A regional hospital group is short of night staff in its laboratories and pharmacies. It needs a mobile robot with one arm and a gripper. The robot drives itself between benches, picks up racks and boxes, and sets them down at any angle, also in sloping trays. People work in the same rooms. The group buys for many sites by open tender. Its own technicians will maintain the robots with hand tools, and they must be able to take out the battery without removing the arm.

This is a premium machine. Dependable work and easy repair count for more than the lowest price, but bids are compared on cost.

The maker builds special machinery in small series. At this volume it cannot pay for hardened mould tools, and two fitters build each machine.

| Need | Target or limit |
|---|---|
| Volume | 120 a year |
| Payload in the gripper, at full reach | 5 kg |
| Gripping from above, 700 to 1,000 mm over the floor | 500 mm in front of the robot |
| Width of objects | up to 80 mm |
| Repeatability, base standing | ±0.5 mm |
| Size with the arm parked | at most 750 wide, 1,200 long, 1,700 mm high |
| Mass | at most 200 kg |
| Speed on a level floor | at least 1.0 m/s |
| Running time | 8 h at a mean draw of 240 W |
| Floor | dry; up to 10 mm out of flat under one wheel |
| Existing docks | 48 V; two contacts at the robot's rear, 70 mm apart, 240 mm over the floor |
| Tool face | ISO 9409-1-50-4-M6 |
| Safety | ISO 3691-4 and ISO 10218-1 |

**Design reasoning**

## What the benches ask of the arm

Gripping from above at 1,000 mm is the hard case, because the wrist must stand above the grip by the length of the tool. I allow 155 mm from wrist centre to tool face and 193 mm on to the pads. The wrist centre is then at 1,348 mm. Links of 380 and 420 mm from a shoulder at 990 mm reach √(800² − 358²) = 715 mm out.

| Choice | Option | At the brief's limits | Result |
|---|---|---|---|
| Arm's place | middle of the base | 715 − 425 = 290 mm in front | too short |
| | 280 mm ahead of the middle | 570 mm | chosen |
| Arm | four axes on a lift | cannot tilt a rack into a sloping tray | out |
| | six axes | any angle | chosen |
| Reducers | planetary, 5′ of play | 1.7 mm at 1,148 mm, from one joint | misses ±0.5 mm |
| | strain wave, 120:1 | practically no play | chosen |
| Wheels | rigid chassis | a 10 mm hump can lift a drive wheel | out |
| | sprung drive wheels, four fixed casters | one caster hangs, and the body rocks onto it as the arm swings | out |
| | rockers on three pivots | all wheels follow the floor | chosen |

## Torque at each joint

The estimated masses are upper arm 4.1, elbow 3.4, forearm 2.0, wrist 2.2 and tool 1.6 kg. With the arm level and 5 kg in the pads, the shoulder needs 9.81 × (5 × 1.15 + 1.6 × 1.02 + 2.2 × 0.82 + 2.0 × 0.59 + 3.4 × 0.40 + 4.1 × 0.19) = 123 Nm.

| Joint | Needs | Motor × 120 × 0.75 | Reducer, average | Brake × 121 |
|---|---|---|---|---|
| J1, J2 | 123 Nm (J2) | 130 Nm | 140 Nm | 242 Nm |
| J3 | 62 Nm | 72 Nm | 64 Nm | 145 Nm |
| J4 to J6 | 21 Nm (J4, J5) | 27 Nm | 51 Nm | 36 Nm |

J2 and J3 have only 6% and 3% to spare, on estimated masses. If weighing shows more, the links must get lighter or these joints the next size, with thicker housings.

Three joint sizes serve six axes. Each has a crossed-roller bearing at its output, a torque sensor, a frameless motor, a brake and its own driver board round a hollow shaft.

The links are hollow castings with walls of 4 to 5 mm. The whole shoulder moment on the upper arm's slimmest section gives only about 5 MPa, so casting sets the wall, not strength.

Under the deck, two 20 × 60 mm ribs take the foot's moment to the pillars. At their notch, less the screw hole, the stress is about 61.5 Nm / 1,650 mm³ = 37 MPa.

## Six wheels on an uneven floor

Each drive wheel shares a side rocker with a rear caster. The two front casters share a rocker across the chassis. The side rockers swing ±4.6° and the front one ±3.6°, which is 19 mm between the front casters.

The body thus stands on three pivots. Its centre, taken over the middle, is 119 mm inside the nearest tipping line: 148.5 kg × 9.81 × 0.119 = 173 Nm against the arm's 123. This is for standing: braking with the arm out must still be worked out.

Two sprung friction pads stiffen the front rocker up to 2 × 580 N × 0.4 × 0.15 m = 70 Nm, which adds to that margin. With the arm ahead, a front caster carries about 770 N of its 981, friction included.

Each 200 W motor drives a 150 mm wheel through 20:1. That gives 3,000 / 20 × π × 0.15 = 70.7 m/min, or 1.18 m/s. Changing speed at 1.2 m/s² takes 189 kg × 1.2 + 37 N of rolling drag = 264 N. The wheels give 2 × 11 / 0.075 = 293 N continuously.

## Holding 5 kg without power

A self-locking screw pulls a crosshead that swings two parallelogram fingers. With 1,000 N on the screw, each jaw presses with 500 × 17 × cos 27.5° / 60 = 126 N when closed, and harder when open. Holding 5 kg then needs a friction of 49 / 252 = 0.2, which rubber pads exceed. The jaws open 2 × 60 × sin 55° = 98 mm.

## Pieces and how 120 a year are made

| Pieces | Material | Process | What it asks |
|---|---|---|---|
| Chassis plates, posts, cheeks | S235 | laser, sawn tube, welding | pivot holes reamed in line after welding |
| Skirts, shells, hatches, cabinet panels | DC01, 1.5 mm | laser, folding, rolling | flanges stop short of the 40 mm corners |
| Top plate, deck | 6061 | routing | holes worked from both faces |
| Rockers; wheel hubs | 6061 | milling; turning | both bush seats from one bore |
| Three joint housings, two links | A356 | sand casting, milling | draft, one core each, 2 mm stock on seats |
| Bearing clamps, tool flange | 7075 | turning | |
| Output flanges, rotor shafts | 42CrMo4 | turning; shaft seats ground | |
| Joint cases | 6061 | turning | stator bore and bearing seat in one chucking |
| Caps, grips, stop wells | PA12 | powder printing | no tool |
| Gripper pieces | 6061, 7075, C45 | milling, turning | reamed pin holes |
| Bumpers | foam | poured in a simple two-part mould | parting at half height |

Motors, reducers, bearings, brakes, sensors, casters, scanners, battery and controllers are bought.

## Power, cables and stops

The 48 V, 60 Ah battery lies low across the base, 27.5 mm behind the middle, where it clears the units ahead of it. Two contactors switch the drives and the arm. The charging contacts join ahead of the main switch, so a robot that is switched off still charges.

Eight loose cores run from board to board through the hollow shafts, in liners of 9 mm bore. J6 turns ±360°, so it has a slip ring.

Two 270° scanners hang at opposite corners, and each sees along two whole sides. Scanners, bumpers and three stop buttons go on two channels to a safety controller. On a stop, wheels and arm ramp down under power before the brakes close.

## Building and repair

Two long screws keep each joint closed outside its housing, so it is built and tested on the bench and then slid in. The order is chassis, running gear, electrics, shells, cabinet frame, shoulder with deck, then the arm outward to the gripper. Caps and side panels go on last.

The battery is 275 mm wide and leaves sideways between posts 350 mm apart, behind a hatch with two screws. The far hatch comes off too, for the battery's screws on that side.

## Check against the brief

| Target | Verdict |
|---|---|
| 5 kg at full reach | not shown yet: J2 needs 123 of 130 Nm and J3 62 of 64, on masses still to be weighed |
| 500 mm in front | met: 570 mm at 1,000 high, 653 at 700 |
| Objects of 80 mm | met: 98 mm |
| ±0.5 mm | to be tested, on the tyres |
| Parked size | met: 650 × 1,091 × 1,490 mm with the jaws closed |
| 200 kg | 184 kg by the sum of estimates, of which the battery is about 30; to be weighed |
| 1.0 m/s | met: 1.18 |
| 8 h | met: the robot heads for its dock at 25%, after 48 × 60 × 0.75 / 240 = 9.0 h when new, which leaves an hour for ageing: below 89% of its capacity the battery must be replaced. With 40 Ah it would head there after 6.0 h |
| 10 mm out of flat | within the rockers' swing; to be tested with the friction pads |
| Docks | contacts' place met: 70 mm apart, 240 mm high, at the rear. They lie 20 mm inside the bumper's face, so the buyer must be asked for the docks' reach and charging voltage; charging to be tested |
| Tool face | met: four M6 on 50 mm, 31.5 mm recess, 6 mm pin hole |
| Battery out with the arm on | met in the model, with 10 mm free to the rear posts and 7 mm under the lowest cable; lifting it out, which takes two people, is to be tested |
| Safety standards | open: risk assessment, the stop circuits' performance levels and the arm's force on people must be worked out, then tested |
| Cost | not costed |
| 120 a year, two fitters | no hardened moulds needed; fitting hours to be worked out |
| Repair with hand tools | joints come out whole; to be tried |

Trade-offs I accept, but for the sill and the cabinet:
- At 700 mm high, the elbow's limit keeps a vertical grip out of the first 160 mm in front of the bumper.
- The pads move 26 mm along the tool as they close, which the controller must correct.
- A square 10 mm sill probably needs a run-up. If the buyer has such sills, the casters must grow.
- The upper arm can meet the cabinet when it leans far back, so software must limit it. The model has no hard stop there, so that limit must be safety-rated.
- Reducers and torque sensors are made to order, so the tender must include spares.

design.py (build123d, millimetres) builds the pieces and their assembly, and ends with product, the parts list, where each made piece names the folder of its shop programs. Its other words: bodies: what moves as one, the first standing still; joins: how the copies of a body hold; joints: a tree, each at 0 in the pose drawn; stops: copies that meet at the end of a range; loops: pins that close a linkage; couples: gears, screws, belts and cables; rolls: how it runs on the floor; springs: their two ends; cables: drawn only; order: each copy with the way it comes from, and how far; show: about six seconds of the product at work; along: threaded on before the wire is fixed; yearly: how many are made in a year; spec: the ratings, loads, sizes and flows of such a product; drives: what moves each axis; tools: tool points with their payload. Part 1 of 5:

FILE: design.py
"""Mobile manipulator: a six-axis arm with a two-finger gripper, on a cabinet, on a differential-drive base. The front faces -y."""

import math
from bisect import bisect
from collections import defaultdict
from dataclasses import dataclass
from functools import cache
from itertools import accumulate

from build123d import *


# ---------------------------------------------------------------- body
WIDTH, LENGTH, CORNER, SKIN = 600, 800, 40, 1.5
BUMPER_Z, BUMPER_H, BUMPER_OUT, BUMPER_END = 25, 30, 25, 130
SLOT_Z0, SLOT_Z1, LEDGE_T = 125, 185, 2
LIGHT_X, LIGHT_Y, LIGHT_T, LIGHT_BEND, BAY = 267, 360, 3, 10, 95
TOP_Z, TOP_T = 403, 12
TOP_SPIGOT, PANEL_PLAY = 3, 0.5  # top plate and deck reach down behind the panels and back them
DECK_Z, DECK_T, DECK_LIP = 780, 12, 6
SEAM = 1
EDGE_BREAK = 0.4  # chamfered on top plate and deck; panels and chassis plates are brushed round in the flat, and drawn square
HATCH_HALF, SIDE_HALF = 230, 335
WINDOW_W, WINDOW_H, WINDOW_Z, WINDOW_T = 80, 18, 374, 2
GRIP_Y, GRIP_Z, GRIP_W, GRIP_H = 125, 255, 24, 42
STOP_HOLE, STOP_X, STOP_Z, SIDE_STOP_Y, SIDE_STOP_Z = 22.3, 163, 700, 310, 355
WELL, WELL_DEPTH, WELL_WALL = 60, 16, 3
STOP_PLATE, STOP_PLATE_HOLES, SHELL_BOLT_X, SHELL_BOLT_Z = 56, 44, 155, 378
LOCK_Z = 730
SCANNER_X, SCANNER_Y, SCANNER_D = LIGHT_X + 3, LIGHT_Y + 4, 46  # outside both walls' planes, so that each scanner sees along two whole sides

# Chassis, running gear and what they carry
PLATE_T, FLOOR_PLATE_Z, PLATE_IN = 4, 30, 5
MID_Z = SLOT_Z1 + SKIN
MID_TOP, FLOOR_TOP, BASE_TOP, TOP_UNDER, DECK_UNDER = MID_Z + PLATE_T, FLOOR_PLATE_Z + PLATE_T, TOP_Z + TOP_T, TOP_Z - TOP_SPIGOT, DECK_Z - DECK_T
POST, POST_WALL, POST_CORNER, POST_X, POST_Y, PAD_T = 40, 2.5, 4, 237, 195, 10
WHEEL_D, WHEEL_W, TRACK, HUB_D = 150, 44, 470, 126
AXLE_Z = WHEEL_D / 2
ROCKER_T, ROCKER_X, PIVOT_D, BUSH_D, BUSH_FLANGE = 16, 199, 16, 20, 2
PIVOT_Y, PIVOT_Z = 140, 110  # so far back and so high that the tyres slip before the body rears, wherever the arm is
PIN_HEAD, PIN_FLATS, PIN_THREAD = 5, 19, 20
PIVOT_HOLE, ROCKER_STOP, ROCKER_STOP_HOLE, ROCKER_SLOT, STOP_SLEEVE = 16.1, 28, 8.1, 16.5, 12
CHEEK_T, CHEEK_W, CHEEK_GAP = 6, 50, 20.4
CASTER_D, CASTER_H, CASTER_TRAIL, CASTER_HOLES, CASTER_Y, CASTER_REACH = 100, 125, 30, 44, 275, 41
CASTER_X = ROCKER_X - ROCKER_T / 2 - CASTER_REACH
CASTER_ROOM = CASTER_TRAIL + CASTER_D / 2 + 8
CASTER_BRACKET_T, CASTER_BRACKET_LEG, CASTER_BRACKET_BACK = 10, 46, 130
BEAM_L, BEAM_H, BEAM_STOCK, BEAM_W = 370, 50, 60, 59.6  # the front rocker
BEAM_Z, AXLE_GAP, AXLE_CHEEK_T, AXLE_CHEEK_Z = CASTER_H + BEAM_H / 2, 64, 8, 120
AXLE_CHEEK_L, AXLE_OUT, AXLE_THREAD = 2 * (CASTER_X + CASTER_REACH), AXLE_GAP / 2 + AXLE_CHEEK_T, 18
# Two springs of 63 N/mm press a friction pad each on the rear cheek with 580 N: the front rocker gives way to the floor at about 70 Nm, and is stiff below that
DAMPER_D, DAMPER_WALL, DAMPER_PAD, DAMPER_SEAT, DAMPER_SCREW = 22, 10, 8, 3, 20
DAMPER_WIRE, DAMPER_COIL, DAMPER_TURNS, DAMPER_FREE = 3.5, 21, 4.5, 40
DAMPER_FITTED = (AXLE_GAP + BEAM_W) / 2 - DAMPER_SCREW - DAMPER_SEAT - DAMPER_PAD
ARM_T, ARM_BEND, ARM_W, ARM_BOLT_Z, ARM_BOLTS = 6, 8, 70, 27, 40
GEARBOX_D, GEARBOX_CIRCLE, GEARBOX_OUT, HUB_CIRCLE, WHEEL_RATIO = 64, 79, 40, 31.5, 20
FLANGE_W, FLANGE_HOLE = 22, 14
PILLAR, PILLAR_X, PILLAR_Y = 30, 250, 234
RIB_W, RIB_H, RIB_FRONT, RIB_REAR, RIB_NOTCH = 20, 60, 345, 215, 31
SHELF_L, SHELF_T, SHELF_RIM, SHELF_ZS, BRACKET_T = 650, 4, 34, (468, 598), 2
HOOK_Y, HOOK_W, HOOK_PLAY, SHELL_BRACKET_T, SHELL_BRACKET_REACH = 100, 30, 0.8, 3, 21
LOCK_SHANK, LOCK_SHOULDER, LOCK_TIP, CLIP_GROOVE, CLIP_T = 8, 4.5, 15, 6, 0.7
BLOCK, BLOCK_L, WALL_H = 12, 20, MID_Z - SLOT_Z0 - PANEL_PLAY
FAN_X, FAN_Z, FAN_HOLES = 100, 690, 71.5
CHARGE_Z, CHARGE_PITCH, SWITCH_X, SWITCH_Z, RELEASE_X = 240, 70, 150, 340, 95
CONTACT_T, CONTACT_STUD, CHARGE_BACK, STUD_FLOAT, LUG_REACH = 5, 11, 8, 0.2, 20
SERVICE_X, SERVICE_Z = 35, 305  # sounder and network socket
ANTENNA_X, ANTENNA_Z, ANTENNA_AT, ANTENNA_HOLE, ANTENNA_STUD = 225, 698, (-70, -333), 12.5, 14
ISOLATOR, ISOLATOR_BOSS, ISOLATOR_HOLES, ISOLATOR_STUDS, ISOLATOR_DEPTH = 68, 52, 55, 32, 52

STEEL, SHEET, TOUGH = "mild steel S235", "steel DC01", "alloy steel 42CrMo4"
ALLOY, HARD_ALLOY, SHEET_ALLOY, CAST = "aluminium 6061-T6", "aluminium 7075-T6", "aluminium 5052-H32", "aluminium A356"

# ---------------------------------------------------------------- arm
ARM_Y, SHOULDER_H, UPPER_ARM, FOREARM, WRIST = -280, 210, 380, 420, 155
LEAN, ELBOW_BEND, WRIST_BEND = 57, 111, 36
FOOT_D, FOOT_CIRCLE, DECK_HOLE = 146, 130, 50
RATIO, RING_W, TUBE_D, TUBE_WALL = 120, 8, 12, 1
BOND, TIGHT, BEARING_FIT = 0.05, 0.03, 0.011  # play of a bonded seat, interference of a pressed hub and of a bearing's seat (k5, N7)
SLIP, NIP = 0.02, 0.2  # play of a pilot or of a bearing's sliding seat (H7); gap under a clamp, so that it bears on the bearing's ring alone
DOWEL_HOLE = {3: 2.98, 4: 3.98, 6: 5.98}  # reamed for pressed m6 pins
DIAMOND_PINS = {6: (9, 7, 1), 4: (6, 4, 0.8), 3: (6, 4, 0.6)}  # lengths of shank and head, width of the head's two lands
LONG_DIAMOND_PINS = {6: (9, 13, 1), 4: (8, 12, 0.8)}  # a joint's pin reaches through the inner clamp into the link
SHIM, LINER_BORE, CAST_FILLET = 0.2, 9, 3
SEAT_T, STOCK, CAP_WALL, BOARD_T = 10, 2, 2.5, 1.6
CLEAR = {2.5: 2.9, 3: 3.4, 4: 4.5, 5: 5.5, 6: 6.6, 8: 9, 10: 11, 12: 13}
COUNTERBORE = {3: 6.5, 4: 8, 5: 10, 6: 11, 8: 15}
PITCH = {2.5: 0.45, 3: 0.5, 4: 0.7, 5: 0.8, 6: 1, 8: 1.25, 10: 1.5, 12: 1.75}


@dataclass(frozen=True)
class Size:
    """One size of joint. z = 0 is the face that the driven link is screwed to, and the drive lies below it. Its inside is"""
    name: int
    rim: float  # the bright outer clamp
    case: float
    clamp: float
    ring: float  # bore of the crossed-roller bearing
    bolts: tuple  # (thread, circle, count, length), here and in the next three
    link: tuple
    spline_bolts: tuple
    cup_bolts: tuple
    tie: float  # length of the two screws that keep the joint closed outside its housing
    pilot: float
    dowel: float
    spline: tuple  # diameter, width, diameter of its pilot, height of that if it is a boss
    cup: tuple  # diameter, length, diameter of its boss
    neck: float  # the rotor shaft where it passes cup and seal
    sensor: float
    flange: float
    motor: tuple  # diameter, length, air gap's diameter, rotor's bore, hole for its leads
    front: tuple  # number, bore, outside and width of the rotor's bearing, here and in the next
    rear: tuple
    spring_bore: float
    brake: tuple  # body, length, circle of its screws

    z_spline = property(lambda j: -j.clamp - RING_W - 2)
    z_spline_back = property(lambda j: j.z_spline - j.spline[3] - j.spline[1])
    z_wave_back = property(lambda j: j.z_spline - j.spline[1] - 0.5)
    z_sensor = property(lambda j: j.z_spline - j.cup[1])
    z_cup_seat = property(lambda j: j.z_sensor - CUP_PILOT)
    z_motor = property(lambda j: j.z_sensor - j.sensor)
    z_seat = property(lambda j: j.z_motor - j.flange)
    z_tie = property(lambda j: j.z_seat + TIE_CLEAR + j.tie)
    z_stator = property(lambda j: j.z_motor - 1 - j.motor[1])
    z_wall = property(lambda j: j.z_stator - 1.5)
    z_back = property(lambda j: j.z_wall - j.rear[3] - 1.5)
    z_brake = property(lambda j: j.z_back - j.brake[1])
    z_board = property(lambda j: j.z_brake - 5)
    z_plugs = property(lambda j: j.z_board - BOARD_T)
    z_motor_ring = property(lambda j: j.z_board + ENCODER_GAP)
    z_output_ring = property(lambda j: j.z_plugs - ENCODER_GAP)
    z_end = property(lambda j: j.z_output_ring - ENCODER_HUB_L)
    barrel = property(lambda j: round(j.motor[0]) + 6)
    spigot = property(lambda j: j.barrel + 4)
    board = property(lambda j: j.brake[2] + 8)
    half_step = property(lambda j: 180 / j.bolts[2])


SIZE_25 = Size(25, rim=141, case=134, clamp=9, ring=90, bolts=(5, 122, 8, 60), link=(6, 72, 6, 25), spline_bolts=(4, 75, 12, 18), cup_bolts=(4, 32, 8, 10), tie=50, pilot=30, dowel=6,
               spline=(85, 10, 85, 0), cup=(62, 24, 40), neck=22, sensor=7, flange=6, motor=(85, 27, 52.5, 36, 5.5), front=(6804, 20, 32, 7), rear=(6805, 25, 37, 7), spring_bore=20.4, brake=(68, 15, 76))
SIZE_20 = Size(20, rim=114, case=106, clamp=8, ring=70, bolts=(4, 97, 6, 55), link=(5, 54, 6, 22), spline_bolts=(3, 62, 12, 14), cup_bolts=(3, 27, 8, 8), tie=45, pilot=26, dowel=4,
               spline=(70, 7.5, 70, 0), cup=(51, 21.5, 33), neck=18, sensor=6, flange=5, motor=(73.8, 23, 45.5, 30, 4.5), front=(6803, 17, 26, 5), rear=(6804, 20, 32, 7), spring_bore=14.3, brake=(48, 13, 56))
SIZE_17 = Size(17, rim=83, case=78, clamp=7, ring=50, bolts=(3, 72, 6, 50), link=(3, 40, 6, 20), spline_bolts=(3, 54, 8, 10), cup_bolts=(2.5, 24, 8, 8), tie=40, pilot=20, dowel=4,
               spline=(60, 6.5, 48, 2.5), cup=(44, 20, 29), neck=16, sensor=5, flange=4, motor=(54, 18, 30.5, 22, 3.4), front=(6802, 15, 24, 5), rear=(6803, 17, 26, 5), spring_bore=14.3, brake=(42, 12, 50))
SIZES = (SIZE_25, SIZE_20, SIZE_17)
PILOT_H, SPLINE_PILOT, CUP_PILOT, REGISTER_H, LIP, SHAFT_BORE = 3, 2.5, 1, 4, 1, 13
CUP_WALL, DIAPHRAGM, DIAPHRAGM_GAP, CUP_BOSS_H = 0.5, 0.4, 1, 3
SPRING_T, SPRING_FREE, SPRING_FITTED = 0.3, 0.9, 0.55
# Nonius rings with poles 1.28 long, whose field has died away 3 mm from the ring: each chip, 0.4 from its own ring and 3 from the other, reads only its own
ENCODER_D, ENCODER_TRACKS, ENCODER_T, ENCODER_GAP, ENCODER_SEAT = 29, 22.5, 2.5, 1.3, 15
ENCODER_HUB_D, ENCODER_HUB_L, SET_SCREW_Z = 20, 7, 4.5
TIE_CLEAR, SEAT_DOWEL, SEAT_DOWEL_L, NOTCH_W = 0.8, 4, 10, 4
SLIP_RING_L, SLIP_STUB_D, SLIP_STUB_L, SLIP_STUB_FLAT, STAY_T, STAY_H = 20, 5, 5, 0.5, 1, 10
LEAD_ANGLE, DOWEL_ANGLE, BRAKE_ANGLE, BUS_ANGLES, COIL_ANGLE, SENSOR_ANGLE = 270, 270, 90, (180, 0), 55, 125


@dataclass(frozen=True)
class Housing:
    """An L-shaped casting for two joints: a barrel along X with its output toward +X, and a leg along +Z."""
    barrel: float
    leg: float
    wall: float
    blend: float
    cross: Size
    cross_face: float
    along: Size
    along_face: float
    leg_end: float
    back: float  # how far the black cap reaches
    seam: tuple  # x of the cap's edge: opposite the leg, on the axis, beside the leg

    cross_end = property(lambda h: h.cross_face - h.cross.clamp - 0.3)
    cross_seat = property(lambda h: h.cross_face + h.cross.z_seat)
    along_seat = property(lambda h: h.along_face + h.along.z_seat)
    lug = property(lambda h: (h.seam[1] + 4, h.barrel / 2 - 8))
    lug_sweep = property(lambda h: math.degrees(LUG_SWEEP / h.lug[1]))


SHOULDER = Housing(148, 142, 5, 10, SIZE_25, 97, SIZE_25, 188, 178.7, 97, (-4, -52, -83))
ELBOW = Housing(118, 112, 4.5, 8, SIZE_20, 82, SIZE_17, 146, 100, 79, (-8, -44, -66))
WRIST_HOUSING = Housing(88, 84, 4, 6, SIZE_17, 68, SIZE_17, 143, 135.7, 63, (-10, -35, -50))
CAP_TILT, LUG_D, LUG_L = 4, 10, 10
LUG_SWEEP = 5  # the cutter that faces a housing's lug runs so far each way along the wall, and leaves no rim on it
CAP_GAP, GASKET_T = 1.2, 1.8  # the gap takes up the scatter of the cast seam, and foam closes it
ROLL_RING_T = 7.5


@dataclass(frozen=True)
class Barrel:
    """One end of a link: the flange that its joint drives, and over that the opening that a round cap closes."""
    size: Size
    frame: Plane  # on the joint's face, z into the link
    skirt: float  # how far the rim reaches back over the joint
    plate: float
    d: float
    height: float  # of the cap's seat, on the axis
    tilt: float
    cap_d: float
    cap_h: float
    wall: float

    seat = property(lambda b: b.frame * Pos(0, 0, b.height) * Rot(0, -b.tilt, 0))
    lug_circle = property(lambda b: b.cap_d - 14)


def across(x, z, toward):
    return Plane((x, 0, z), x_dir=(0, 0, toward), z_dir=(1, 0, 0))


UPPER_ROOT = Barrel(SIZE_25, across(SHOULDER.cross_face, 0, 1), 0, 9, 146, 81, 0, 130, 17, 5)
UPPER_TIP = Barrel(SIZE_20, across(ELBOW.cross_face, UPPER_ARM, -1), 0, 8, 115, 64, 13, 100, 12, 5)
FORE_ROOT = Barrel(SIZE_17, Plane.XY.offset(ELBOW.along_face), 37.5, 7, 112, 30, 22, 94, 8, 4.5)
FORE_TIP = Barrel(SIZE_17, across(WRIST_HOUSING.cross_face, FOREARM, -1), 0, 7, 84, 46, 0, 76, 11, 4)

# Beams of the links: z along the link, inner and outer face in x, width
UPPER_ROWS = [(12, 104, 172, 126), (45, 102, 180, 128), (95, 101, 188, 112), (190, 100, 185, 96), (280, 92, 172, 96), (335, 87, 157, 100), (372, 88, 142, 94)]
FORE_ROWS = [(118, -20, 48, 70), (150, -10, 78, 88), (190, 30, 106, 80), (240, 62, 125, 68), (300, 76, 133, 66), (355, 75, 128, 68), (390, 72, 118, 68), (414, 73, 110, 62)]
UPPER_WALL, FORE_WALL, FULLNESS, LINK_BLEND = 5, 4.5, 2.8, 4

# Tool flange to ISO 9409-1-50-4-M6
ISO_D, ISO_CIRCLE, ISO_RECESS, ISO_PIN = 63, 50, 31.5, 6
ISO_WEB, SOCKET_BORE, SOCKET_H, PLUG_HEAD, COUPLING_BORE = 6, 8, 5, 5, 26

# ---------------------------------------------------------------- gripper: z from the tool flange, fingers along x
CASE_D, COUPLING_T, CASE_TOP, FORK_TOP, FORK_W, CASE_CIRCLE = 78, 12, 56, 113, 28, 68
KNUCKLE_AT, LINK_AT, FINGER_LINK, FINGER_OPEN = (30, 84), (16, 106), 60, 55
LINK_T, LINK_W, LINK_PLAY, FINGER_W, PIN_D, EYE_D = 12, 10, 0.2, 24, 4, 4.05
TIP_W, TIP_T, TIP_L, PAD, PALM_W, PALM_T = 24, 17, 34, 2, 20, 5
LEVER, LEVER_END, CROSSHEAD_H, LEAD, LEAD_SCREW_D, NUT_D, CAMERA_Y = 17, 8, 16, 1.5, 6, 9, 22.8
CASE_ROOM, CASE_PILOT, CASE_PILOT_H, FINGER_RIM, FINGER_ROOT = 58, 62, 2, 6, 28
GRIP_MOTOR_D, GRIP_MOTOR_L, GRIP_MOTOR_HOLES, GRIP_MOTOR_BOSS, TOOL_BOARD = 46, 38, 38, 26, (20, 15, 5)
THRUST_D, THRUST_T, DRIVE_COLLAR_H, DRIVE_PIN, DRIVE_CIRCLE, CROSS_PIN = 19, 4, 6, 3, 13, 2.5
SCREW_TIP, SCREW_BUSH, TIP_BUSH, NUT_FLANGE_D, NUT_FLANGE_T = 4, 8, 5.5, 11.5, 2
TOE_IN = 0.4  # degrees; under load the pins' play brings the pads parallel
STROKE = 2 * LEVER * math.sin(math.radians(FINGER_OPEN / 2))


# ================================================================ shared features
UP = (Align.CENTER, Align.CENTER, Align.MIN)
DOWN = (Align.CENTER, Align.CENTER, Align.MAX)


def polar(r, angle):
    return r * math.cos(math.radians(angle)), r * math.sin(math.radians(angle))


def bolt_circle(d, count, start=0):
    return [polar(d / 2, start + 360 * k / count) for k in range(count)]


def corners(x, y):
    return [(x, y), (-x, y), (-x, -y), (x, -y)]


def half_section(points):
    """The face to revolve about Z, through (diameter, z); a third number chamfers that corner."""
    flat, out = [Vector(p[0] / 2, 0, p[1]) for p in points], []
    for k, (p, v) in enumerate(zip(points, flat)):
        out += [v + (w - v).normalized() * p[2] for w in (flat[k - 1], flat[(k + 1) % len(flat)])] if len(p) > 2 else [v]
    return Face(Wire.make_polygon(out))


def turn(*points, mode=Mode.ADD):
    return revolve(half_section(points), Axis.Z, mode=mode)


def drill(spots, d, depth, on=Plane.XY):
    """Holes down from a plane."""
    with Locations(on), Locations(*spots):
        Cylinder(d / 2, depth, align=DOWN, mode=Mode.SUBTRACT)


def tap_blind(spots, d, depth, on=Plane.XY):
    """Threads with the core drilled three pitches further."""
    drill(spots, d, depth, on)
    drill(spots, round(d - PITCH[d], 1), depth + 3 * PITCH[d], on)


def countersink(spots, d, depth, on=Plane.XY):
    """Seats for ISO 10642 screws."""
    drill(spots, CLEAR[d], depth, on)
    with Locations(on), Locations(*spots):
        Cone(CLEAR[d] / 2, 1.12 * d, 1.12 * d - CLEAR[d] / 2, align=DOWN, mode=Mode.SUBTRACT)


def level(z, down=False):
    return Plane((0, 0, z), x_dir=(1, 0, 0), z_dir=(0, 0, -1 if down else 1))


def ring(outside, bore, z0, z1):
    with BuildPart() as p:
        turn((bore, z0), (outside, z0), (outside, z1), (bore, z1))
    return p.part


def strip(points, t, radius):
    """The section of sheet bent along a line of points: t thick to the left of the line, with that inside radius."""
    line = [Vector(*p) for p in points]
    ways = [(b - a).normalized() for a, b in zip(line, line[1:])]
    lefts = [Vector(-w.Y, w.X) for w in ways]
    mitres = [lefts[0], *((a + b) / (1 + a.dot(b)) for a, b in zip(lefts, lefts[1:])), lefts[-1]]
    turns = [0, *(a.cross(b).Z for a, b in zip(ways, ways[1:])), 0]
    inner = [p + m * t for p, m in zip(line, mitres)]
    face = Face(Wire.make_polygon(line + inner[::-1]))
    for p, q, way in zip(line, inner, turns):
        for spot, r in ((p, radius + t * (way > 0)), (q, radius + t * (way < 0))) if way else ():
            face = face.fillet_2d(r, [face.vertices().sort_by_distance(spot)[0]])
    return face


def section(z, x0, x1, width):
    """A beam's outline at z: a full oval whose halves lean in from the parting at y = 0, for draft."""
    middle, half, edges = (x0 + x1) / 2, (x1 - x0) / 2, []
    for high in (width / 2, -width / 2):
        lean, turns = 0.035 * abs(high), [k * math.pi / 400 for k in range(401)]
        rise = [abs(math.sin(t)) ** (2 / FULLNESS) if 0 < k < 400 else 0 for k, t in enumerate(turns)]
        fine = [Vector(middle + (half - lean * r) * math.copysign(abs(math.cos(t)) ** (2 / FULLNESS), math.cos(t)), high * r, z) for t, r in zip(turns, rise)]
        run = [0, *accumulate((b - a).length for a, b in zip(fine, fine[1:]))]
        spots = [(bisect(run, s := run[-1] * k / 12) - 1, s) for k in range(1, 12)]
        points = [fine[0], *(fine[i] + (fine[i + 1] - fine[i]) * ((s - run[i]) / (run[i + 1] - run[i])) for i, s in spots), fine[-1]]
        ways = [Vector(-lean, way * high, 0).normalized() * (run[-1] / 12) for way in (1, -1)]
        edges.append(Edge.make_spline(points, ways, parameters=list(range(13)), scale=False))
    return Wire(edges)


def even(rows, count=16):
    """Rows at even steps, on curves that pass through the given ones and never overshoot them."""
    rates = [[(v - u) / (b[0] - a[0]) for u, v in zip(a, b)] for a, b in zip(rows, rows[1:])]
    slopes = [rates[0], *([2 * p * q / (p + q) if p * q > 0 else 0 for p, q in zip(a, b)] for a, b in zip(rates, rates[1:])), rates[-1]]
    out = []
    for i in range(count):
        z = rows[0][0] + (rows[-1][0] - rows[0][0]) * i / (count - 1)
        k = min(bisect([r[0] for r in rows], z), len(rows) - 1) - 1
        h = rows[k + 1][0] - rows[k][0]
        t = (z - rows[k][0]) / h
        out.append([(1 + 2 * t) * (1 - t) ** 2 * a + t * (1 - t) ** 2 * h * p + t * t * (3 - 2 * t) * b + t * t * (t - 1) * h * q for a, b, p, q in zip(rows[k], rows[k + 1], slopes[k], slopes[k + 1])])
    return out


def beam(rows, wall=0):
    """The smooth body through the rows or, with a wall, the room inside it."""
    rows = even(rows)
    near = [(rows[max(k - 1, 0)], rows[min(k + 1, len(rows) - 1)]) for k in range(len(rows))]
    thick = [[wall * math.hypot(1, (b[i] - a[i]) / (b[0] - a[0])) for i in (1, 2)] for a, b in near]
    return Solid.make_loft([section(z, x0 + t0, x1 - t1, width - 2 * wall) for (z, x0, x1, width), (t0, t1) in zip(rows, thick)])


# ================================================================ the arm's castings and caps
def cross_plane(x):
    """Across a housing's barrel, looking along +X, with the leg at 90 degrees."""
    return Plane.YZ.offset(x)


def leg_plane(z):
    """Across a housing's leg, with the cap at 270 degrees."""
    return Plane((0, 0, z), x_dir=(0, -1, 0), z_dir=(0, 0, 1))


def barrel_body(h, wall=0):
    """The barrel with its tilted, rounded back."""
    with BuildPart() as p:
        with BuildSketch(cross_plane(h.cross_end + STOCK)):
            Circle(h.barrel / 2 - wall)
        extrude(amount=-2 * h.barrel)
        split(bisect_by=Plane((wall - h.back, 0, 0), z_dir=Vector(1, 0, 0).rotate(Axis.Y, -CAP_TILT)))
        fillet(p.faces().sort_by(Axis.X)[0].edges(), h.blend - wall)
    return p.part


@cache
def housing_skin(h):
    with BuildPart() as p:
        add(barrel_body(h))
        with BuildSketch(Plane.XY.rotated((0, 0, 180))):
            Circle(h.leg / 2)
        extrude(amount=h.leg_end + STOCK)
        fillet([e for e in p.edges() if e.geom_type == GeomType.BSPLINE and 0 < e.center().Z < h.leg_end and e.bounding_box().min.X > -h.leg / 2 - 1], h.blend)
    return p.part


def cap_side(h, gap=0):
    """All that lies on the cap's side of its curved seam."""
    r = h.barrel / 2
    with BuildPart() as p:
        with BuildSketch(Plane.XZ):
            with BuildLine():
                arc = ThreePointArc(*[(x - gap, z) for x, z in zip(h.seam, (-r, 0, r))])
                Polyline(arc @ 1, (h.seam[2] - gap - 3, r + 15), (-2 * r, r + 15), (-2 * r, -r - 15), (h.seam[0] - gap + 12, -r - 15), arc @ 0)
            make_face()
        extrude(amount=r + 15, both=True)
    return p.part


def seated_room(d, z0, z1, j, seat):
    """A round room along Z with the seat of a joint in it, whose corners are rounded for the mould."""
    hole, back, front = j.spigot - 2 * STOCK, seat - SEAT_T, seat + STOCK
    face = half_section([(0, z0), (d, z0), (d, back), (hole, back), (hole, front), *([(d, front), (d, z1)] if z1 > front else []), (0, z1)])
    face = face.fillet_2d(CAST_FILLET, [v for v in face.vertices() if v.X > hole / 2 + 1 and z0 + 1 < v.Z < z1 - 1])
    return Solid.revolve(face, 360, Axis.Z)


@cache
def housing_room(h):
    """What the sand core leaves free: barrel and leg, less the two seats and the cap's lugs."""
    r, x_lug, y_lug = h.barrel / 2 - h.wall, *h.lug
    with BuildPart() as p:
        add(cross_plane(0) * seated_room(2 * r, -h.back, h.cross_end + STOCK, h.cross, h.cross_seat))
        add(seated_room(h.leg - 2 * h.wall, 0, h.leg_end + STOCK, h.along, h.along_seat))
        for outside, z0, z1 in ((2 * r, -SEAT_T, 0), (min(2 * r, h.cross.case + 1), 0, STOCK)):
            add(cross_plane(h.cross_seat) * ring(outside, h.cross.spigot - 2 * STOCK, z0, z1), mode=Mode.SUBTRACT)
        if h is ELBOW:  # the parts of the roll joint's board reach through the elbow joint's seat
            with Locations((h.cross_seat - SEAT_T / 2, 0, r - 10)):
                Box(SEAT_T + 10, 41, 30)
        with Locations(cross_plane(x_lug - STOCK)), Locations((y_lug + 2, 0), (-y_lug - 2, 0)):
            Cylinder(LUG_D / 2 + 2, LUG_L + STOCK + 4, align=UP, mode=Mode.SUBTRACT)
    return p.part


def case_spots(j):
    return bolt_circle(j.bolts[1], j.bolts[2])


def seat_dowel(j):
    return [polar(j.bolts[1] / 2, 360 - 3 * j.half_step)]


def link_spots(j):
    return bolt_circle(j.link[1], j.link[2])


def link_dowel(j):
    return [polar(j.link[1] / 2, DOWEL_ANGLE)]


@cache
def make_housing(h):
    with BuildPart() as p:
        add(housing_skin(h))
        add(cap_side(h), mode=Mode.SUBTRACT)
        add(housing_room(h), mode=Mode.SUBTRACT)
        for j, plane, end, seat in ((h.cross, cross_plane, h.cross_end, h.cross_seat), (h.along, leg_plane, h.leg_end, h.along_seat)):
            drill([(0, 0)], h.barrel + 2, 2 * STOCK, plane(end + 2 * STOCK))
            if end > seat:
                drill([(0, 0)], j.case + 1, end - seat, plane(end))
            drill([(0, 0)], j.spigot, SEAT_T + 1, plane(seat))
            drill(case_spots(j), j.bolts[0], SEAT_T + 1, plane(seat))
            drill(seat_dowel(j), DOWEL_HOLE[SEAT_DOWEL], SEAT_T + 1, plane(seat))
        lugs, face = [(h.lug[1], 0), (-h.lug[1], 0)], Plane((h.lug[0], 0, 0), x_dir=(0, 1, 0), z_dir=(-1, 0, 0))
        with BuildSketch(face):
            for angle in (0, 180):
                SlotArc(Edge.make_circle(h.lug[1], start_angle=-h.lug_sweep, end_angle=h.lug_sweep), LUG_D, rotation=angle)
        extrude(amount=20, mode=Mode.SUBTRACT)
        tap_blind(lugs, 3, 8, face)
    return p.part


@cache
def make_housing_cap(h):
    x, y = h.lug
    with BuildPart() as p:
        add(housing_skin(h))
        add(barrel_body(h, CAP_WALL), mode=Mode.SUBTRACT)
        add(cap_side(h, CAP_GAP), mode=Mode.INTERSECT)
        with BuildPart():  # two wells for its screws
            with Locations(cross_plane(x)), Locations((y, 0), (-y, 0)):
                Cylinder(LUG_D / 2 - 0.4, h.back, align=DOWN)
            add(barrel_body(h, 1), mode=Mode.INTERSECT)
        drill([(y, 0), (-y, 0)], CLEAR[3], 4, cross_plane(x))
        drill([(y, 0), (-y, 0)], 6.4, h.back, cross_plane(x - 3))
    return p.part


@cache
def make_cap_gasket(h):
    """Foam tape on the rim of a housing's cap, drawn at its free thickness"""
    with BuildPart() as p:
        add(barrel_body(h, 0.3))
        add(barrel_body(h, CAP_WALL - 0.2), mode=Mode.SUBTRACT)
        add(cap_side(h, CAP_GAP - GASKET_T), mode=Mode.INTERSECT)
        add(cap_side(h, CAP_GAP), mode=Mode.SUBTRACT)
    return p.part


def link_barrel(b, wall=0):
    """A link's end, from the round at its joint to the round at its cap; with a wall, the room inside."""
    waist = b.frame * Pos(0, 0, (b.height - b.skirt) * 0.4 - b.skirt * 0.4) * Rot(0, -b.tilt / 3, 0)
    rounds = [(b.frame * Pos(0, 0, -b.skirt), b.d), (waist, b.d - 2), (b.seat, b.cap_d + 4)]
    return Solid.make_loft([Wire.make_circle(d / 2 - wall).moved(at if isinstance(at, Location) else at.location) for at, d in rounds])


def link_rows(root):
    return (UPPER_ROWS, UPPER_WALL) if root is UPPER_ROOT else (FORE_ROWS, FORE_WALL)


@cache
def link_skin(root, tip):
    with BuildPart() as p:
        add([beam(link_rows(root)[0]), link_barrel(root), link_barrel(tip)])
        seats = p.faces().filter_by(GeomType.PLANE).edges()
        fillet([e for e in p.edges() if e not in seats and e.bounding_box().size.Y > 1], LINK_BLEND)
    return p.part


def barrel_rooms(b):
    """The rooms over and under a link's flange, with their corners rounded for the mould, and the hole between them."""
    rooms = [b.frame * ring(b.size.pilot - 2 * STOCK, 0, -min(b.skirt, STOCK), b.plate)]
    for z, keep in [(b.plate, Keep.TOP)] + [(-STOCK, Keep.BOTTOM)] * bool(b.skirt):
        room = link_barrel(b, b.wall).split(b.frame.offset(z), keep)
        rooms.append(room.fillet(CAST_FILLET, room.faces().sort_by_distance(b.frame.offset(z).origin)[0].edges()))
    return rooms


@cache
def link_room(root, tip):
    """What the sand core leaves free: beam and barrels, less the flanges and the caps' lugs."""
    rows, wall = link_rows(root)
    with BuildPart() as p:
        add(beam(rows, wall))
        for b in (root, tip):
            add(barrel_rooms(b))
        for b in (root, tip):
            add(b.frame * ring(b.d - 5, b.size.pilot - 2 * STOCK, -STOCK, b.plate), mode=Mode.SUBTRACT)
            with Locations(b.seat * Pos(0, 0, 1)), Locations(*bolt_circle(b.lug_circle + 4, 2, 90)):
                Cylinder(LUG_D / 2 + 1.5, LUG_L + 4, align=DOWN, mode=Mode.SUBTRACT)
    return p.part


@cache
def make_link(root, tip):
    with BuildPart() as p:
        add(link_skin(root, tip))
        add(link_room(root, tip), mode=Mode.SUBTRACT)
        for b in (root, tip):
            j, seat = b.size, Plane(b.seat)
            drill([(0, 0)], b.cap_d + 1, 40, seat.offset(40))
            tap_blind(bolt_circle(b.lug_circle, 2, 90), 3, 8, seat)
            if b.skirt:
                drill([(0, 0)], j.rim + 3, STOCK + 1, b.frame)
            drill([(0, 0)], j.pilot, b.plate + 2, b.frame.offset(b.plate + 1))
            drill(link_spots(j), CLEAR[j.link[0]], b.plate + 2, b.frame.offset(b.plate + 1))
            drill(link_spots(j), COUNTERBORE[j.link[0]], STOCK + 1, b.frame.offset(b.plate + 1))  # machined seats for the screws' heads
            drill(link_dowel(j), j.dowel, b.plate + 2, b.frame.offset(b.plate + 1))
    return p.part


def cap_dome(b, wall=0):
    r, h = b.cap_d / 2 - wall, b.cap_h - wall
    with BuildSketch(Plane.XZ) as s:
        with BuildLine():
            Polyline((0, h), (0, 0), (r, 0), (r - 0.1 * b.cap_h, h - 0.22 * b.cap_h))
            TangentArc((0, h), (r - 0.1 * b.cap_h, h - 0.22 * b.cap_h), tangent=(1, 0))
        make_face()
        fillet(s.vertices().sort_by(Axis.X)[-2], 0.4 * b.cap_h - wall)
    return s.sketch


@cache
def make_link_cap(b):
    screws = bolt_circle(b.lug_circle, 2, 90)
    with BuildPart() as p:
        revolve(cap_dome(b), Axis.Z)
        revolve(cap_dome(b, CAP_WALL), Axis.Z, mode=Mode.SUBTRACT)
        with Locations(*screws):
            Cylinder(LUG_D / 2, 0.78 * b.cap_h - 1.5, align=UP)
        drill(screws, CLEAR[3], b.cap_h, level(b.cap_h))
        drill(screws, 6.4, b.cap_h - 3, level(b.cap_h))
    return p.part


# ================================================================ the joints' pieces
def tie_spots(j):
    return bolt_circle(j.bolts[1], 2, j.half_step)


def case_holes(j, z, depth):
    drill(case_spots(j), CLEAR[j.bolts[0]], depth, level(z))
    drill(tie_spots(j), CLEAR[3], depth, level(z))


def keeper_spots(j):
    return bolt_circle(j.link[1], 2, 180 / j.link[2])


def spline_spots(j):
    return bolt_circle(j.spline_bolts[1], j.spline_bolts[2], 180 / j.spline_bolts[2])


def cup_spots(j):
    return bolt_circle(j.cup_bolts[1], j.cup_bolts[2])


def brake_spots(j):
    return bolt_circle(j.brake[2], 3, BRAKE_ANGLE)


def lead_spot(j):
    return polar(j.brake[2] / 2, LEAD_ANGLE)


def notch_angle(j):
    return 180 - j.half_step


def notch_floor(j):
    return j.barrel / 2 + 0.2


def sockets(j):
    """Where the leads plug into a joint's board; all on the side that faces the cap."""
    bus_in, bus_out = (polar(j.board / 2 - 7.5, angle) for angle in BUS_ANGLES)
    return {"bus in": bus_in, "bus out": bus_out, "motor": lead_spot(j), "brake": polar(j.board / 2 - 6, COIL_ANGLE), "sensor": polar(j.board / 2 - 6, SENSOR_ANGLE)}


@cache
def make_outer_clamp(j):
    """Presses the crossed-roller bearing's split outer ring together, and holds the lip seal."""
    with BuildPart() as p:
        turn((j.ring + 11, -1, 0.3), (j.rim, -1, 0.5), (j.rim, NIP - j.clamp, 0.5), (j.ring + 16, NIP - j.clamp, 0.3), (j.ring + 16, 1 - j.clamp), (j.ring + 11, 1 - j.clamp))
        case_holes(j, 0, j.clamp)
        drill(case_spots(j), COUNTERBORE[j.bolts[0]], j.bolts[0] + 0.2, level(-1))
        drill(tie_spots(j), COUNTERBORE[3], -j.z_tie)
    return p.part


@cache
def make_inner_clamp(j):
    """Lies between link and inner ring, which it presses on the output flange's shoulder, and is the lip seal's track."""
    with BuildPart() as p:
        turn((j.pilot, 0, 0.3), (j.ring + 5, 0, 0.5), (j.ring + 5, 1 - j.clamp, 0.3), (j.pilot, 1 - j.clamp, 0.5))
        drill(link_spots(j), CLEAR[j.link[0]], j.clamp)
        drill(link_dowel(j), j.dowel, j.clamp)
        drill(keeper_spots(j), CLEAR[3], j.clamp)
        drill(keeper_spots(j), COUNTERBORE[3], j.clamp - 3)
    return p.part


@cache
def make_output_flange(j):
    """Its back is recessed to centre the circular spline; the hollow shaft stops on the lip at its front."""
    _, _, outside, width = j.front
    rim, _, recess, boss = j.spline
    top, shoulder, back = 1 - j.clamp - NIP, 1 - j.clamp - RING_W, j.z_spline - SPLINE_PILOT
    floor, roof, lip = j.z_spline + NIP * bool(boss), j.z_spline + width + SPRING_FITTED, TUBE_D - 2 * TUBE_WALL
    skirt = [(j.ring + 5, shoulder - 1), (rim, shoulder - 1, 0.3), (rim, back, 0.3)] if rim > j.ring + 5 else [(j.ring + 5, back, 0.3)]
    with BuildPart() as p:
        turn((lip, PILOT_H, 0.3), (j.pilot - 0.03, PILOT_H, 0.6), (j.pilot - 0.03, top), (j.ring + BEARING_FIT, top, 0.5), (j.ring + BEARING_FIT, shoulder), (j.ring + 5, shoulder, 0.3), *skirt,
             (recess + SLIP, back, 0.4), (recess + SLIP, floor), (outside + SLIP, floor, 0.5), (outside + SLIP, roof), (TUBE_D + BOND, roof, 0.3), (TUBE_D + BOND, PILOT_H - LIP), (lip, PILOT_H - LIP))
        for spots, d in ((link_spots(j), j.link[0]), (keeper_spots(j), 3), (spline_spots(j), j.spline_bolts[0]), (link_dowel(j), DOWEL_HOLE[j.dowel])):
            drill(spots, d, top - back, level(top))
    return p.part


@cache
def make_output_housing(j):
    seat, shoulder = j.ring + 16 - BEARING_FIT, 1 - j.clamp - RING_W
    with BuildPart() as p:
        turn((seat, -j.clamp, 0.4), (j.case, -j.clamp, 0.4), (j.case, j.z_sensor, 0.4), (seat, j.z_sensor, 0.4), (seat, shoulder - 4), (j.ring + 11, shoulder - 4), (j.ring + 11, shoulder), (seat, shoulder))
        case_holes(j, 0, -j.z_sensor)
    return p.part


@cache
def make_motor_housing(j):
    """The torque sensor's lead is laid into the notch with its plug on, bedded there in silicone, and runs back inside the register."""
    _, _, outside, width = j.rear
    bore, wall = j.motor[0] + BOND, j.z_stator - j.z_back
    with BuildPart() as p:
        turn((bore, j.z_motor, 0.3), (j.case, j.z_motor, 0.4), (j.case, j.z_seat, 0.4), (j.spigot - 0.05, j.z_seat), (j.spigot - 0.05, j.z_seat - REGISTER_H, 0.5), (j.barrel, j.z_seat - REGISTER_H), (j.barrel, j.z_back, 0.5),
             (outside - 3, j.z_back), (outside - 3, j.z_wall - width), (outside + SLIP, j.z_wall - width), (outside + SLIP, j.z_stator, 0.5), (bore, j.z_stator))
        for spots, d in ((case_spots(j), CLEAR[j.bolts[0]]), (tie_spots(j), 3), (seat_dowel(j), SEAT_DOWEL)):
            drill(spots, d, j.flange, level(j.z_motor))
        drill(brake_spots(j), 3, wall, level(j.z_stator))
        drill([lead_spot(j)], j.motor[4], wall, level(j.z_stator))
        with BuildSketch(level(j.z_motor)):
            with Locations(polar(notch_floor(j) + j.case / 4, notch_angle(j))):
                SlotOverall(j.case / 2, NOTCH_W, rotation=notch_angle(j))
        extrude(amount=-j.flange - REGISTER_H, mode=Mode.SUBTRACT)
    return p.part


@cache
def make_rotor_shaft(j):
    """The shaft seal is led over the wave generator's narrow shoulder on a fitting sleeve."""
    (_, nose, _, width), d = j.front, j.rear[1]
    seat, rotor, front, step = d + BEARING_FIT, j.motor[3] - BOND, j.z_spline + width, j.z_motor_ring + ENCODER_T
    with BuildPart() as p:
        turn((SHAFT_BORE, front, 0.2), (nose + BEARING_FIT, front, 0.4), (nose + BEARING_FIT, j.z_wave_back), (j.neck, j.z_wave_back), (j.neck, j.z_motor - 3), (rotor, j.z_motor - 3, 0.5), (rotor, j.z_stator + 2),
             (rotor + 4, j.z_stator + 2), (rotor + 4, j.z_stator + 0.6), (d + 2, j.z_stator + 0.6), (d + 2, j.z_wall), (seat, j.z_wall), (seat, step, 0.3), (ENCODER_SEAT - BOND, step),
             (ENCODER_SEAT - BOND, j.z_motor_ring, 0.3), (SHAFT_BORE, j.z_motor_ring, 0.3))
    return p.part


@cache
def make_hollow_shaft(j):
    """Faced to length, reamed for the liner or the slip ring, and ground for flange, bush and encoder hub."""
    d, bore, front = TUBE_D - SLIP, TUBE_D - 2 * TUBE_WALL, PILOT_H - LIP
    with BuildPart() as p:
        turn((bore, j.z_end, 0.2), (d, j.z_end, 0.3), (d, front, 0.3), (bore, front, 0.2))
    return p.part


@cache
def make_cable_liner(j):
    """Keeps the twisting cable off the hollow shaft and the link's flange."""
    return ring(TUBE_D - 2 * TUBE_WALL - 0.2, LINER_BORE, j.z_end - 0.3, PILOT_H + 4)


@cache
def make_slip_ring():
    """Lies in the back of the last joint's hollow shaft, whose end is at z = 0."""
    d = TUBE_D - 2 * TUBE_WALL - BOND
    with BuildPart() as p:
        turn((SLIP_STUB_D + 0.06, 0), (d, 0), (d, SLIP_RING_L, 0.5), (0, SLIP_RING_L), (0, SLIP_RING_L - 5), (SLIP_STUB_D + 0.06, SLIP_RING_L - 5))
    return p.part


@cache
def make_slip_ring_stub():
    with BuildPart() as p:
        turn((0, -SLIP_STUB_L), (SLIP_STUB_D, -SLIP_STUB_L, 0.4), (SLIP_STUB_D, SLIP_RING_L - 5.1), (0, SLIP_RING_L - 5.1))
        with Locations((0, SLIP_STUB_D - SLIP_STUB_FLAT, -LIP)):
            Box(SLIP_STUB_D, SLIP_STUB_D, SLIP_STUB_L, align=DOWN, mode=Mode.SUBTRACT)
    return p.part


@cache
def make_slip_ring_stay():
    """Holds the slip ring's stub by its flat, and lets it float."""
    reach, play = SIZE_17.brake[2] / 2, 0.15
    with BuildPart() as p:
        with BuildSketch():
            with Locations((0, reach / 2)):
                SlotCenterToCenter(reach, 9, rotation=90)
            Circle(SLIP_STUB_D / 2 + play, mode=Mode.SUBTRACT)
            with Locations((0, SLIP_STUB_D / 2 - SLIP_STUB_FLAT + play)):
                Rectangle(SLIP_STUB_D, 2, align=(Align.CENTER, Align.MIN))
        extrude(amount=STAY_T)
        drill([(0, reach)], CLEAR[3], STAY_T, level(STAY_T))
    return p.part


@cache
def make_driver_board(j):
    with BuildPart() as p:
        with BuildSketch():
            Circle(j.board / 2)
            Circle(TUBE_D / 2 + 1, mode=Mode.SUBTRACT)
            with Locations(*brake_spots(j)):
                Circle(1.6, mode=Mode.SUBTRACT)
        extrude(amount=BOARD_T)
    return p.part


@cache
def make_roller_ring(j, outer):
    return ring(j.ring + 16, j.ring + 8.1, 1 - j.clamp - RING_W, 1 - j.clamp) if outer else ring(j.ring + 7.9, j.ring, 1 - j.clamp - RING_W, 1 - j.clamp)


@cache
def make_ball_ring(bearing, outer):
    _, bore, outside, width = bearing
    race = bore + 0.32 * (outside - bore)
    return ring(outside, race + 0.2, 0, width) if outer else ring(race, bore, 0, width)


@cache
def make_lip_seal(j):
    """Keeps grease in and dust out; the robot is for dry rooms. Drawn free: its rim is tight in the bore, and its lip reaches into the track."""
    rim, lip = j.ring + 11.2, j.ring + 4.4
    with BuildPart() as p:
        turn((rim, -1.5), (rim, -5), (j.ring + 9.5, -5), (j.ring + 9.5, -2.7), (j.ring + 7, -2.7), (j.ring + 6, -4.5), (lip, -4.5), (lip, -3.5), (j.ring + 6, -1.5))
    return p.part


@cache
def make_bearing_spring(j):
    """A disc spring on the front bearing's sliding outer ring, which preloads both rotor bearings; drawn free."""
    outside = j.front[2] - 0.3
    with BuildPart() as p:
        turn((outside, 0), (outside, SPRING_T), (j.spring_bore, SPRING_FREE), (j.spring_bore, SPRING_FREE - SPRING_T))
    return p.part


@cache
def make_shaft_seal(j):
    return ring(j.neck + 4.2, j.neck - 0.4, j.z_cup_seat - 3, j.z_cup_seat)


@cache
def make_circular_spline(j):
    d, width, pilot, boss = j.spline
    bore, seat = j.cup[0] + 0.2, j.z_spline - boss
    with BuildPart() as p:
        turn((bore, j.z_spline), (pilot, j.z_spline, 0.3), *([(pilot, seat), (d, seat)] if boss else []), (d, j.z_spline_back), (bore, j.z_spline_back))
        drill(spline_spots(j), CLEAR[j.spline_bolts[0]], width, level(seat))
    return p.part


@cache
def make_flexspline(j):
    """Only its boss is clamped, and centres it in the torque sensor; the diaphragm round that is free to warp."""
    d, _, boss = j.cup
    bore, seat, top, under, mouth = j.neck + 1, j.z_cup_seat + SHIM, j.z_sensor + CUP_BOSS_H, j.z_sensor + DIAPHRAGM_GAP, j.z_spline - 0.5
    with BuildPart() as p:
        turn((d, mouth), (d, under, 0.2), (boss, under), (boss, seat, 0.2), (bore, seat), (bore, top), (boss, top), (boss, under + DIAPHRAGM), (d - 2 * CUP_WALL, under + DIAPHRAGM), (d - 2 * CUP_WALL, mouth))
        drill(cup_spots(j), CLEAR[j.cup_bolts[0]], top - seat, level(top))
    return p.part


@cache
def make_friction_shim(j):
    """Between the flexspline's boss and the torque sensor: with a friction of 0.5 the cup's screws hold twice the peak torque."""
    with BuildPart() as p:
        add(ring(j.cup[2] - 0.5, j.neck + 1, j.z_cup_seat, j.z_cup_seat + SHIM))
        drill(cup_spots(j), CLEAR[j.cup_bolts[0]], SHIM, level(j.z_cup_seat + SHIM))
    return p.part


@cache
def make_wave_generator(j):
    """Shrunk on against a shoulder; its hub is the shoulder of the front bearing."""
    d = j.front[1] + BEARING_FIT - TIGHT
    with BuildPart() as p:
        turn((d, j.z_spline), (d + 2.5, j.z_spline), (d + 2.5, j.z_spline - 0.8), (j.cup[0] - 1.2, j.z_spline - 0.8), (j.cup[0] - 1.2, j.z_wave_back, 0.5), (d, j.z_wave_back))
    return p.part

@cache
def make_torque_sensor(j):
    d, spigot, motor, recess = j.neck, j.ring + 16 - BEARING_FIT - SLIP, j.motor[0] + BOND - SLIP, j.cup[2] + SLIP
    with BuildPart() as p:
        turn((d + 4, j.z_cup_seat), (recess, j.z_cup_seat), (recess, j.z_sensor, 0.2), (spigot - 5, j.z_sensor), (spigot - 5, j.z_sensor + 1.5), (spigot, j.z_sensor + 1.5, 0.4), (spigot, j.z_sensor), (j.case, j.z_sensor),
             (j.case, j.z_motor), (motor, j.z_motor), (motor, j.z_motor - 0.8), (motor - 4, j.z_motor - 0.8), (motor - 4, j.z_motor), (d + 1, j.z_motor), (d + 1, j.z_cup_seat - 3), (d + 4, j.z_cup_seat - 3))
        case_holes(j, j.z_sensor, j.sensor)
        drill(cup_spots(j), j.cup_bolts[0], j.sensor, level(j.z_sensor))
    return p.part


@cache
def make_stator(j):
    return ring(j.motor[0], j.motor[2] + 0.5, j.z_stator, j.z_motor - 1)


@cache
def make_rotor(j):
    return ring(j.motor[2] - 0.5, j.motor[3], j.z_stator + 2, j.z_motor - 3)


@cache
def make_brake_body(j):
    d, body = j.rear[1], j.brake[0]
    with BuildPart() as p:
        turn((d + 3, j.z_back), (j.board, j.z_back), (j.board, j.z_back - 3), (body, j.z_back - 3), (body, j.z_brake), (d + 3, j.z_brake), (d + 3, j.z_back - 5), (body - 4, j.z_back - 5), (body - 4, j.z_back - 2), (d + 3, j.z_back - 2))
        drill(brake_spots(j), CLEAR[3], 3, level(j.z_back))
        drill([lead_spot(j)], j.motor[4], 3, level(j.z_back))
    return p.part


@cache
def make_brake_disc(j):
    d, disc = j.rear[1] + BEARING_FIT - TIGHT, j.brake[0] - 5
    with BuildPart() as p:
        turn((d, j.z_back + 1.5), (d + 2.5, j.z_back + 1.5), (d + 2.5, j.z_back - 2.15), (disc, j.z_back - 2.15), (disc, j.z_back - 4.85), (d + 2.5, j.z_back - 4.85), (d + 2.5, j.z_back - 8), (d, j.z_back - 8))
    return p.part


@cache
def make_motor_ring():
    return ring(ENCODER_D, ENCODER_SEAT, 0, ENCODER_T)


SET_SCREW = Plane((0, ENCODER_HUB_D / 2, -SET_SCREW_Z), x_dir=(1, 0, 0), z_dir=(0, 1, 0))


@cache
def make_output_ring():
    """Its hub slides on the hollow shaft: the ring is pushed against a 0.4 feeler gauge on its chip, and the set screw locks it there."""
    with BuildPart() as p:
        turn((TUBE_D, 0, 0.3), (ENCODER_D, 0), (ENCODER_D, -ENCODER_T), (ENCODER_HUB_D, -ENCODER_T), (ENCODER_HUB_D, -ENCODER_HUB_L, 0.3), (TUBE_D, -ENCODER_HUB_L, 0.3))
        drill([(0, 0)], 3, 5, SET_SCREW)
    return p.part


@cache
def make_sleeve_bush(bore, outside, length):
    """Drawn free: pressed in, it closes by what it is larger than its seat."""
    return ring(outside + 0.06, bore + 0.1, 0, length)


FOOT_H = SHOULDER_H - SHOULDER.along_face
FOOT_PINS, FOOT_BOLTS = bolt_circle(FOOT_CIRCLE, 2), bolt_circle(FOOT_CIRCLE, 4, 45)


@cache
def make_foot():
    j = SIZE_25
    with BuildPart() as p:
        turn((DECK_HOLE - 10, 0), (FOOT_D, 0, 0.5), (FOOT_D, FOOT_H, 2), (j.pilot, FOOT_H, 0.5), (j.pilot, FOOT_H - 8), (DECK_HOLE - 10, FOOT_H - 8))
        drill(link_spots(j), CLEAR[6], FOOT_H, level(FOOT_H))
        drill(link_spots(j), COUNTERBORE[6], FOOT_H - 8, level(0, down=True))
        drill(link_dowel(j), j.dowel, FOOT_H, level(0, down=True))
        tap_blind(FOOT_BOLTS, 8, 15, level(0, down=True))
        drill(FOOT_PINS, DOWEL_HOLE[6], 12, level(0, down=True))
    return p.part


@cache
def make_roll_ring():
    with BuildPart() as p:
        turn((SIZE_17.case + 0.1, 0, 0.5), (ELBOW.leg - 2, 0, 0.5), (ELBOW.leg - 2, ROLL_RING_T, 0.5), (SIZE_17.case + 0.1, ROLL_RING_T, 0.5))
    return p.part


ISO_T = WRIST - WRIST_HOUSING.along_face
ISO_SPOTS = bolt_circle(ISO_CIRCLE, 4, 45)
ISO_PIN_AT = [polar(ISO_CIRCLE / 2, 90)]


@cache
def make_tool_flange():
    j = SIZE_17
    with BuildPart() as p:
        turn((j.pilot, 0, 0.4), (ISO_D, 0, 0.5), (ISO_D, ISO_T, 0.5), (ISO_RECESS, ISO_T, 0.4), (ISO_RECESS, ISO_WEB), (j.pilot, ISO_WEB))
        drill(link_spots(j), CLEAR[3], ISO_T, level(ISO_T))
        drill(link_spots(j), COUNTERBORE[3], ISO_T - ISO_WEB, level(ISO_T))
        drill(link_dowel(j), j.dowel, ISO_T, level(ISO_T))
        drill(ISO_SPOTS, 6, ISO_T, level(ISO_T))
        drill(ISO_PIN_AT, ISO_PIN, ISO_T, level(ISO_T))
    return p.part


@cache
def make_tool_socket():
    """Closes the tool flange's bore, on whose web it lies"""
    d = SIZE_17.pilot
    with BuildPart() as p:
        turn((0, -2.5), (d - BOND, -2.5, 0.3), (d - BOND, 0), (d + 4, 0), (d + 4, 1), (SOCKET_BORE + 4, 1), (SOCKET_BORE + 4, SOCKET_H), (SOCKET_BORE, SOCKET_H, 0.4), (SOCKET_BORE, 0), (0, 0))
    return p.part


@cache
def make_tool_plug():
    """On the gripper's lead"""
    with BuildPart() as p:
        turn((0, 0.3), (SOCKET_BORE + TIGHT, 0.3, 0.4), (SOCKET_BORE + TIGHT, SOCKET_H), (SOCKET_BORE + 3, SOCKET_H), (SOCKET_BORE + 3, SOCKET_H + PLUG_HEAD, 1), (0, SOCKET_H + PLUG_HEAD))
    return p.part


# ================================================================ gripper
CASE_SPOTS = corners(*polar(CASE_CIRCLE / 2, 65))
MOTOR_SPOTS = bolt_circle(GRIP_MOTOR_HOLES, 2)
PALM_SPOTS, PALM_PINS = [(0, 10), (0, -10)], [(6.5, 10), (-6.5, -10)]
CASE_PIN_AT = [(CASE_CIRCLE / 2 + 1, 0)]
CASE_ROOF = CASE_TOP - 5
CROSSHEAD_Z = KNUCKLE_AT[1] + STROKE / 2
CROSSHEAD_TOP = CROSSHEAD_Z + CROSSHEAD_H / 2
PALM_UNDER = CROSSHEAD_TOP + NUT_FLANGE_T
FLOOR_Z = CROSSHEAD_TOP - CROSSHEAD_H - STROKE
GRIP_MOTOR_SEAT, THRUST_SEAT = CASE_ROOF + 2.5, FLOOR_Z - 5
DRIVE_COLLAR_Z, GRIP_MOTOR_BACK = THRUST_SEAT - THRUST_T - DRIVE_COLLAR_H, CASE_ROOF - GRIP_MOTOR_L
CROSS_PIN_ON = Plane.XZ.shift_origin((0, 0, DRIVE_COLLAR_Z + DRIVE_COLLAR_H / 2)).offset(THRUST_D / 2)
CASE_OUTLINE = [(CASE_PILOT - SLIP, COUPLING_T - CASE_PILOT_H + NIP, 0.4), (CASE_PILOT - SLIP, COUPLING_T), (CASE_D, COUPLING_T), (CASE_D, FORK_TOP), (0, FORK_TOP), (0, COUPLING_T - CASE_PILOT_H + NIP)]
FINGER_PINS = [(0, 0), (LINK_AT[0] - KNUCKLE_AT[0], LINK_AT[1] - KNUCKLE_AT[1])]
TIP_X, TIP_Z = PAD - KNUCKLE_AT[0], FINGER_PINS[1][1] + 10
TIP_SCREWS = [TIP_Z + 9, TIP_Z + 19]
PAD_AT = Pos(TIP_X, TIP_Z + TIP_L) * Rot(0, 0, TOE_IN) * Pos(-PAD, -TIP_L / 2) * Rot(0, 90, 0)
GRIP_POINT = KNUCKLE_AT[1] + FINGER_LINK + TIP_Z + TIP_L / 2


@cache
def make_coupling():
    """Mates with ISO 9409-1-50-4-M6. Its recess and a diamond pin place the case, so that the tool point holds when the gripper has been off."""
    floor = COUPLING_T - CASE_PILOT_H
    with BuildPart() as p:
        turn((COUPLING_BORE, -4, 0.5), (ISO_RECESS - 0.03, -4, 0.6), (ISO_RECESS - 0.03, 0), (CASE_D, 0, 1), (CASE_D, COUPLING_T, 0.5), (CASE_PILOT, COUPLING_T, 0.3), (CASE_PILOT, floor), (COUPLING_BORE, floor, 1))
        drill(ISO_SPOTS, CLEAR[6], floor, level(floor))
        drill(ISO_SPOTS, COUNTERBORE[6], 6.2, level(floor))
        drill(ISO_PIN_AT, DOWEL_HOLE[ISO_PIN], floor, level(floor))
        drill(CASE_SPOTS, 4, COUPLING_T, level(COUPLING_T))
        drill(CASE_PIN_AT, DOWEL_HOLE[4], 7, level(COUPLING_T))
    return p.part


@cache
def make_gripper_case():
    """Over the motor's room lie, in line, the seats of the motor's boss, the thrust bearing and the lead screw's bush."""
    under = level(0, down=True)
    with BuildPart() as p:
        turn(*CASE_OUTLINE)
        with Locations((0, 0, FLOOR_Z)):
            Box(CASE_D, LINK_T + 2 * LINK_PLAY, FORK_TOP, align=UP, mode=Mode.SUBTRACT)
        with Locations((0, CASE_D / 2 + FORK_W / 2, CASE_TOP), (0, -CASE_D / 2 - FORK_W / 2, CASE_TOP)):
            Box(CASE_D, CASE_D, FORK_TOP, align=UP, mode=Mode.SUBTRACT)
        for d, z in ((CASE_ROOM, CASE_ROOF), (GRIP_MOTOR_BOSS, GRIP_MOTOR_SEAT), (THRUST_D + 1, THRUST_SEAT), (SCREW_BUSH, FLOOR_Z)):
            drill([(0, 0)], d, z, under)
        drill(CASE_PIN_AT, 4, COUPLING_T + 6, under)
        drill([(0, CAMERA_Y)], 12, CASE_TOP - CASE_ROOF, level(CASE_TOP))
        drill(MOTOR_SPOTS, CLEAR[3], FLOOR_Z - CASE_ROOF, level(FLOOR_Z))
        drill(MOTOR_SPOTS, COUNTERBORE[3], FLOOR_Z - CASE_TOP, level(FLOOR_Z))
        drill(CASE_SPOTS, CLEAR[4], CASE_TOP, level(CASE_TOP))
        drill(CASE_SPOTS, COUNTERBORE[4], CASE_TOP - COUPLING_T - 25, level(CASE_TOP))
        tap_blind(PALM_SPOTS, 3, 8, level(FORK_TOP))
        drill(PALM_PINS, DOWEL_HOLE[3], 7, level(FORK_TOP))
        drill([(s * x, z) for x, z in (KNUCKLE_AT, LINK_AT) for s in (1, -1)], DOWEL_HOLE[PIN_D], FORK_W, Plane.XZ.offset(FORK_W / 2))
    return p.part


def link_outline():
    with BuildSketch() as s:
        with Locations((0, FINGER_LINK / 2)):
            SlotCenterToCenter(FINGER_LINK, LINK_W, rotation=90)
    return s.sketch


@cache
def make_finger_link():
    with BuildPart() as p:
        extrude(link_outline(), LINK_T / 2, both=True)
        drill([(0, 0), (0, FINGER_LINK)], EYE_D, LINK_T, level(LINK_T / 2))
    return p.part


@cache
def make_knuckle():
    """A finger link with a lever, whose round end lies in the crosshead."""
    end = polar(LEVER, 180 + FINGER_OPEN / 2)
    with BuildPart() as p:
        with BuildSketch() as s:
            add(link_outline())
            with Locations(Vector(end) / 2):
                Rectangle(LEVER, 5, rotation=FINGER_OPEN / 2)
            with Locations(end):
                Circle(LEVER_END / 2)
            fillet([v for v in s.vertices() if 3 < Vector(v).length < LEVER - 1 and v.X < 0 and v.Y < 5], 2.1)
        extrude(amount=LINK_T / 2, both=True)
        drill([(0, 0), (0, FINGER_LINK)], EYE_D, LINK_T, level(LINK_T / 2))
    return p.part
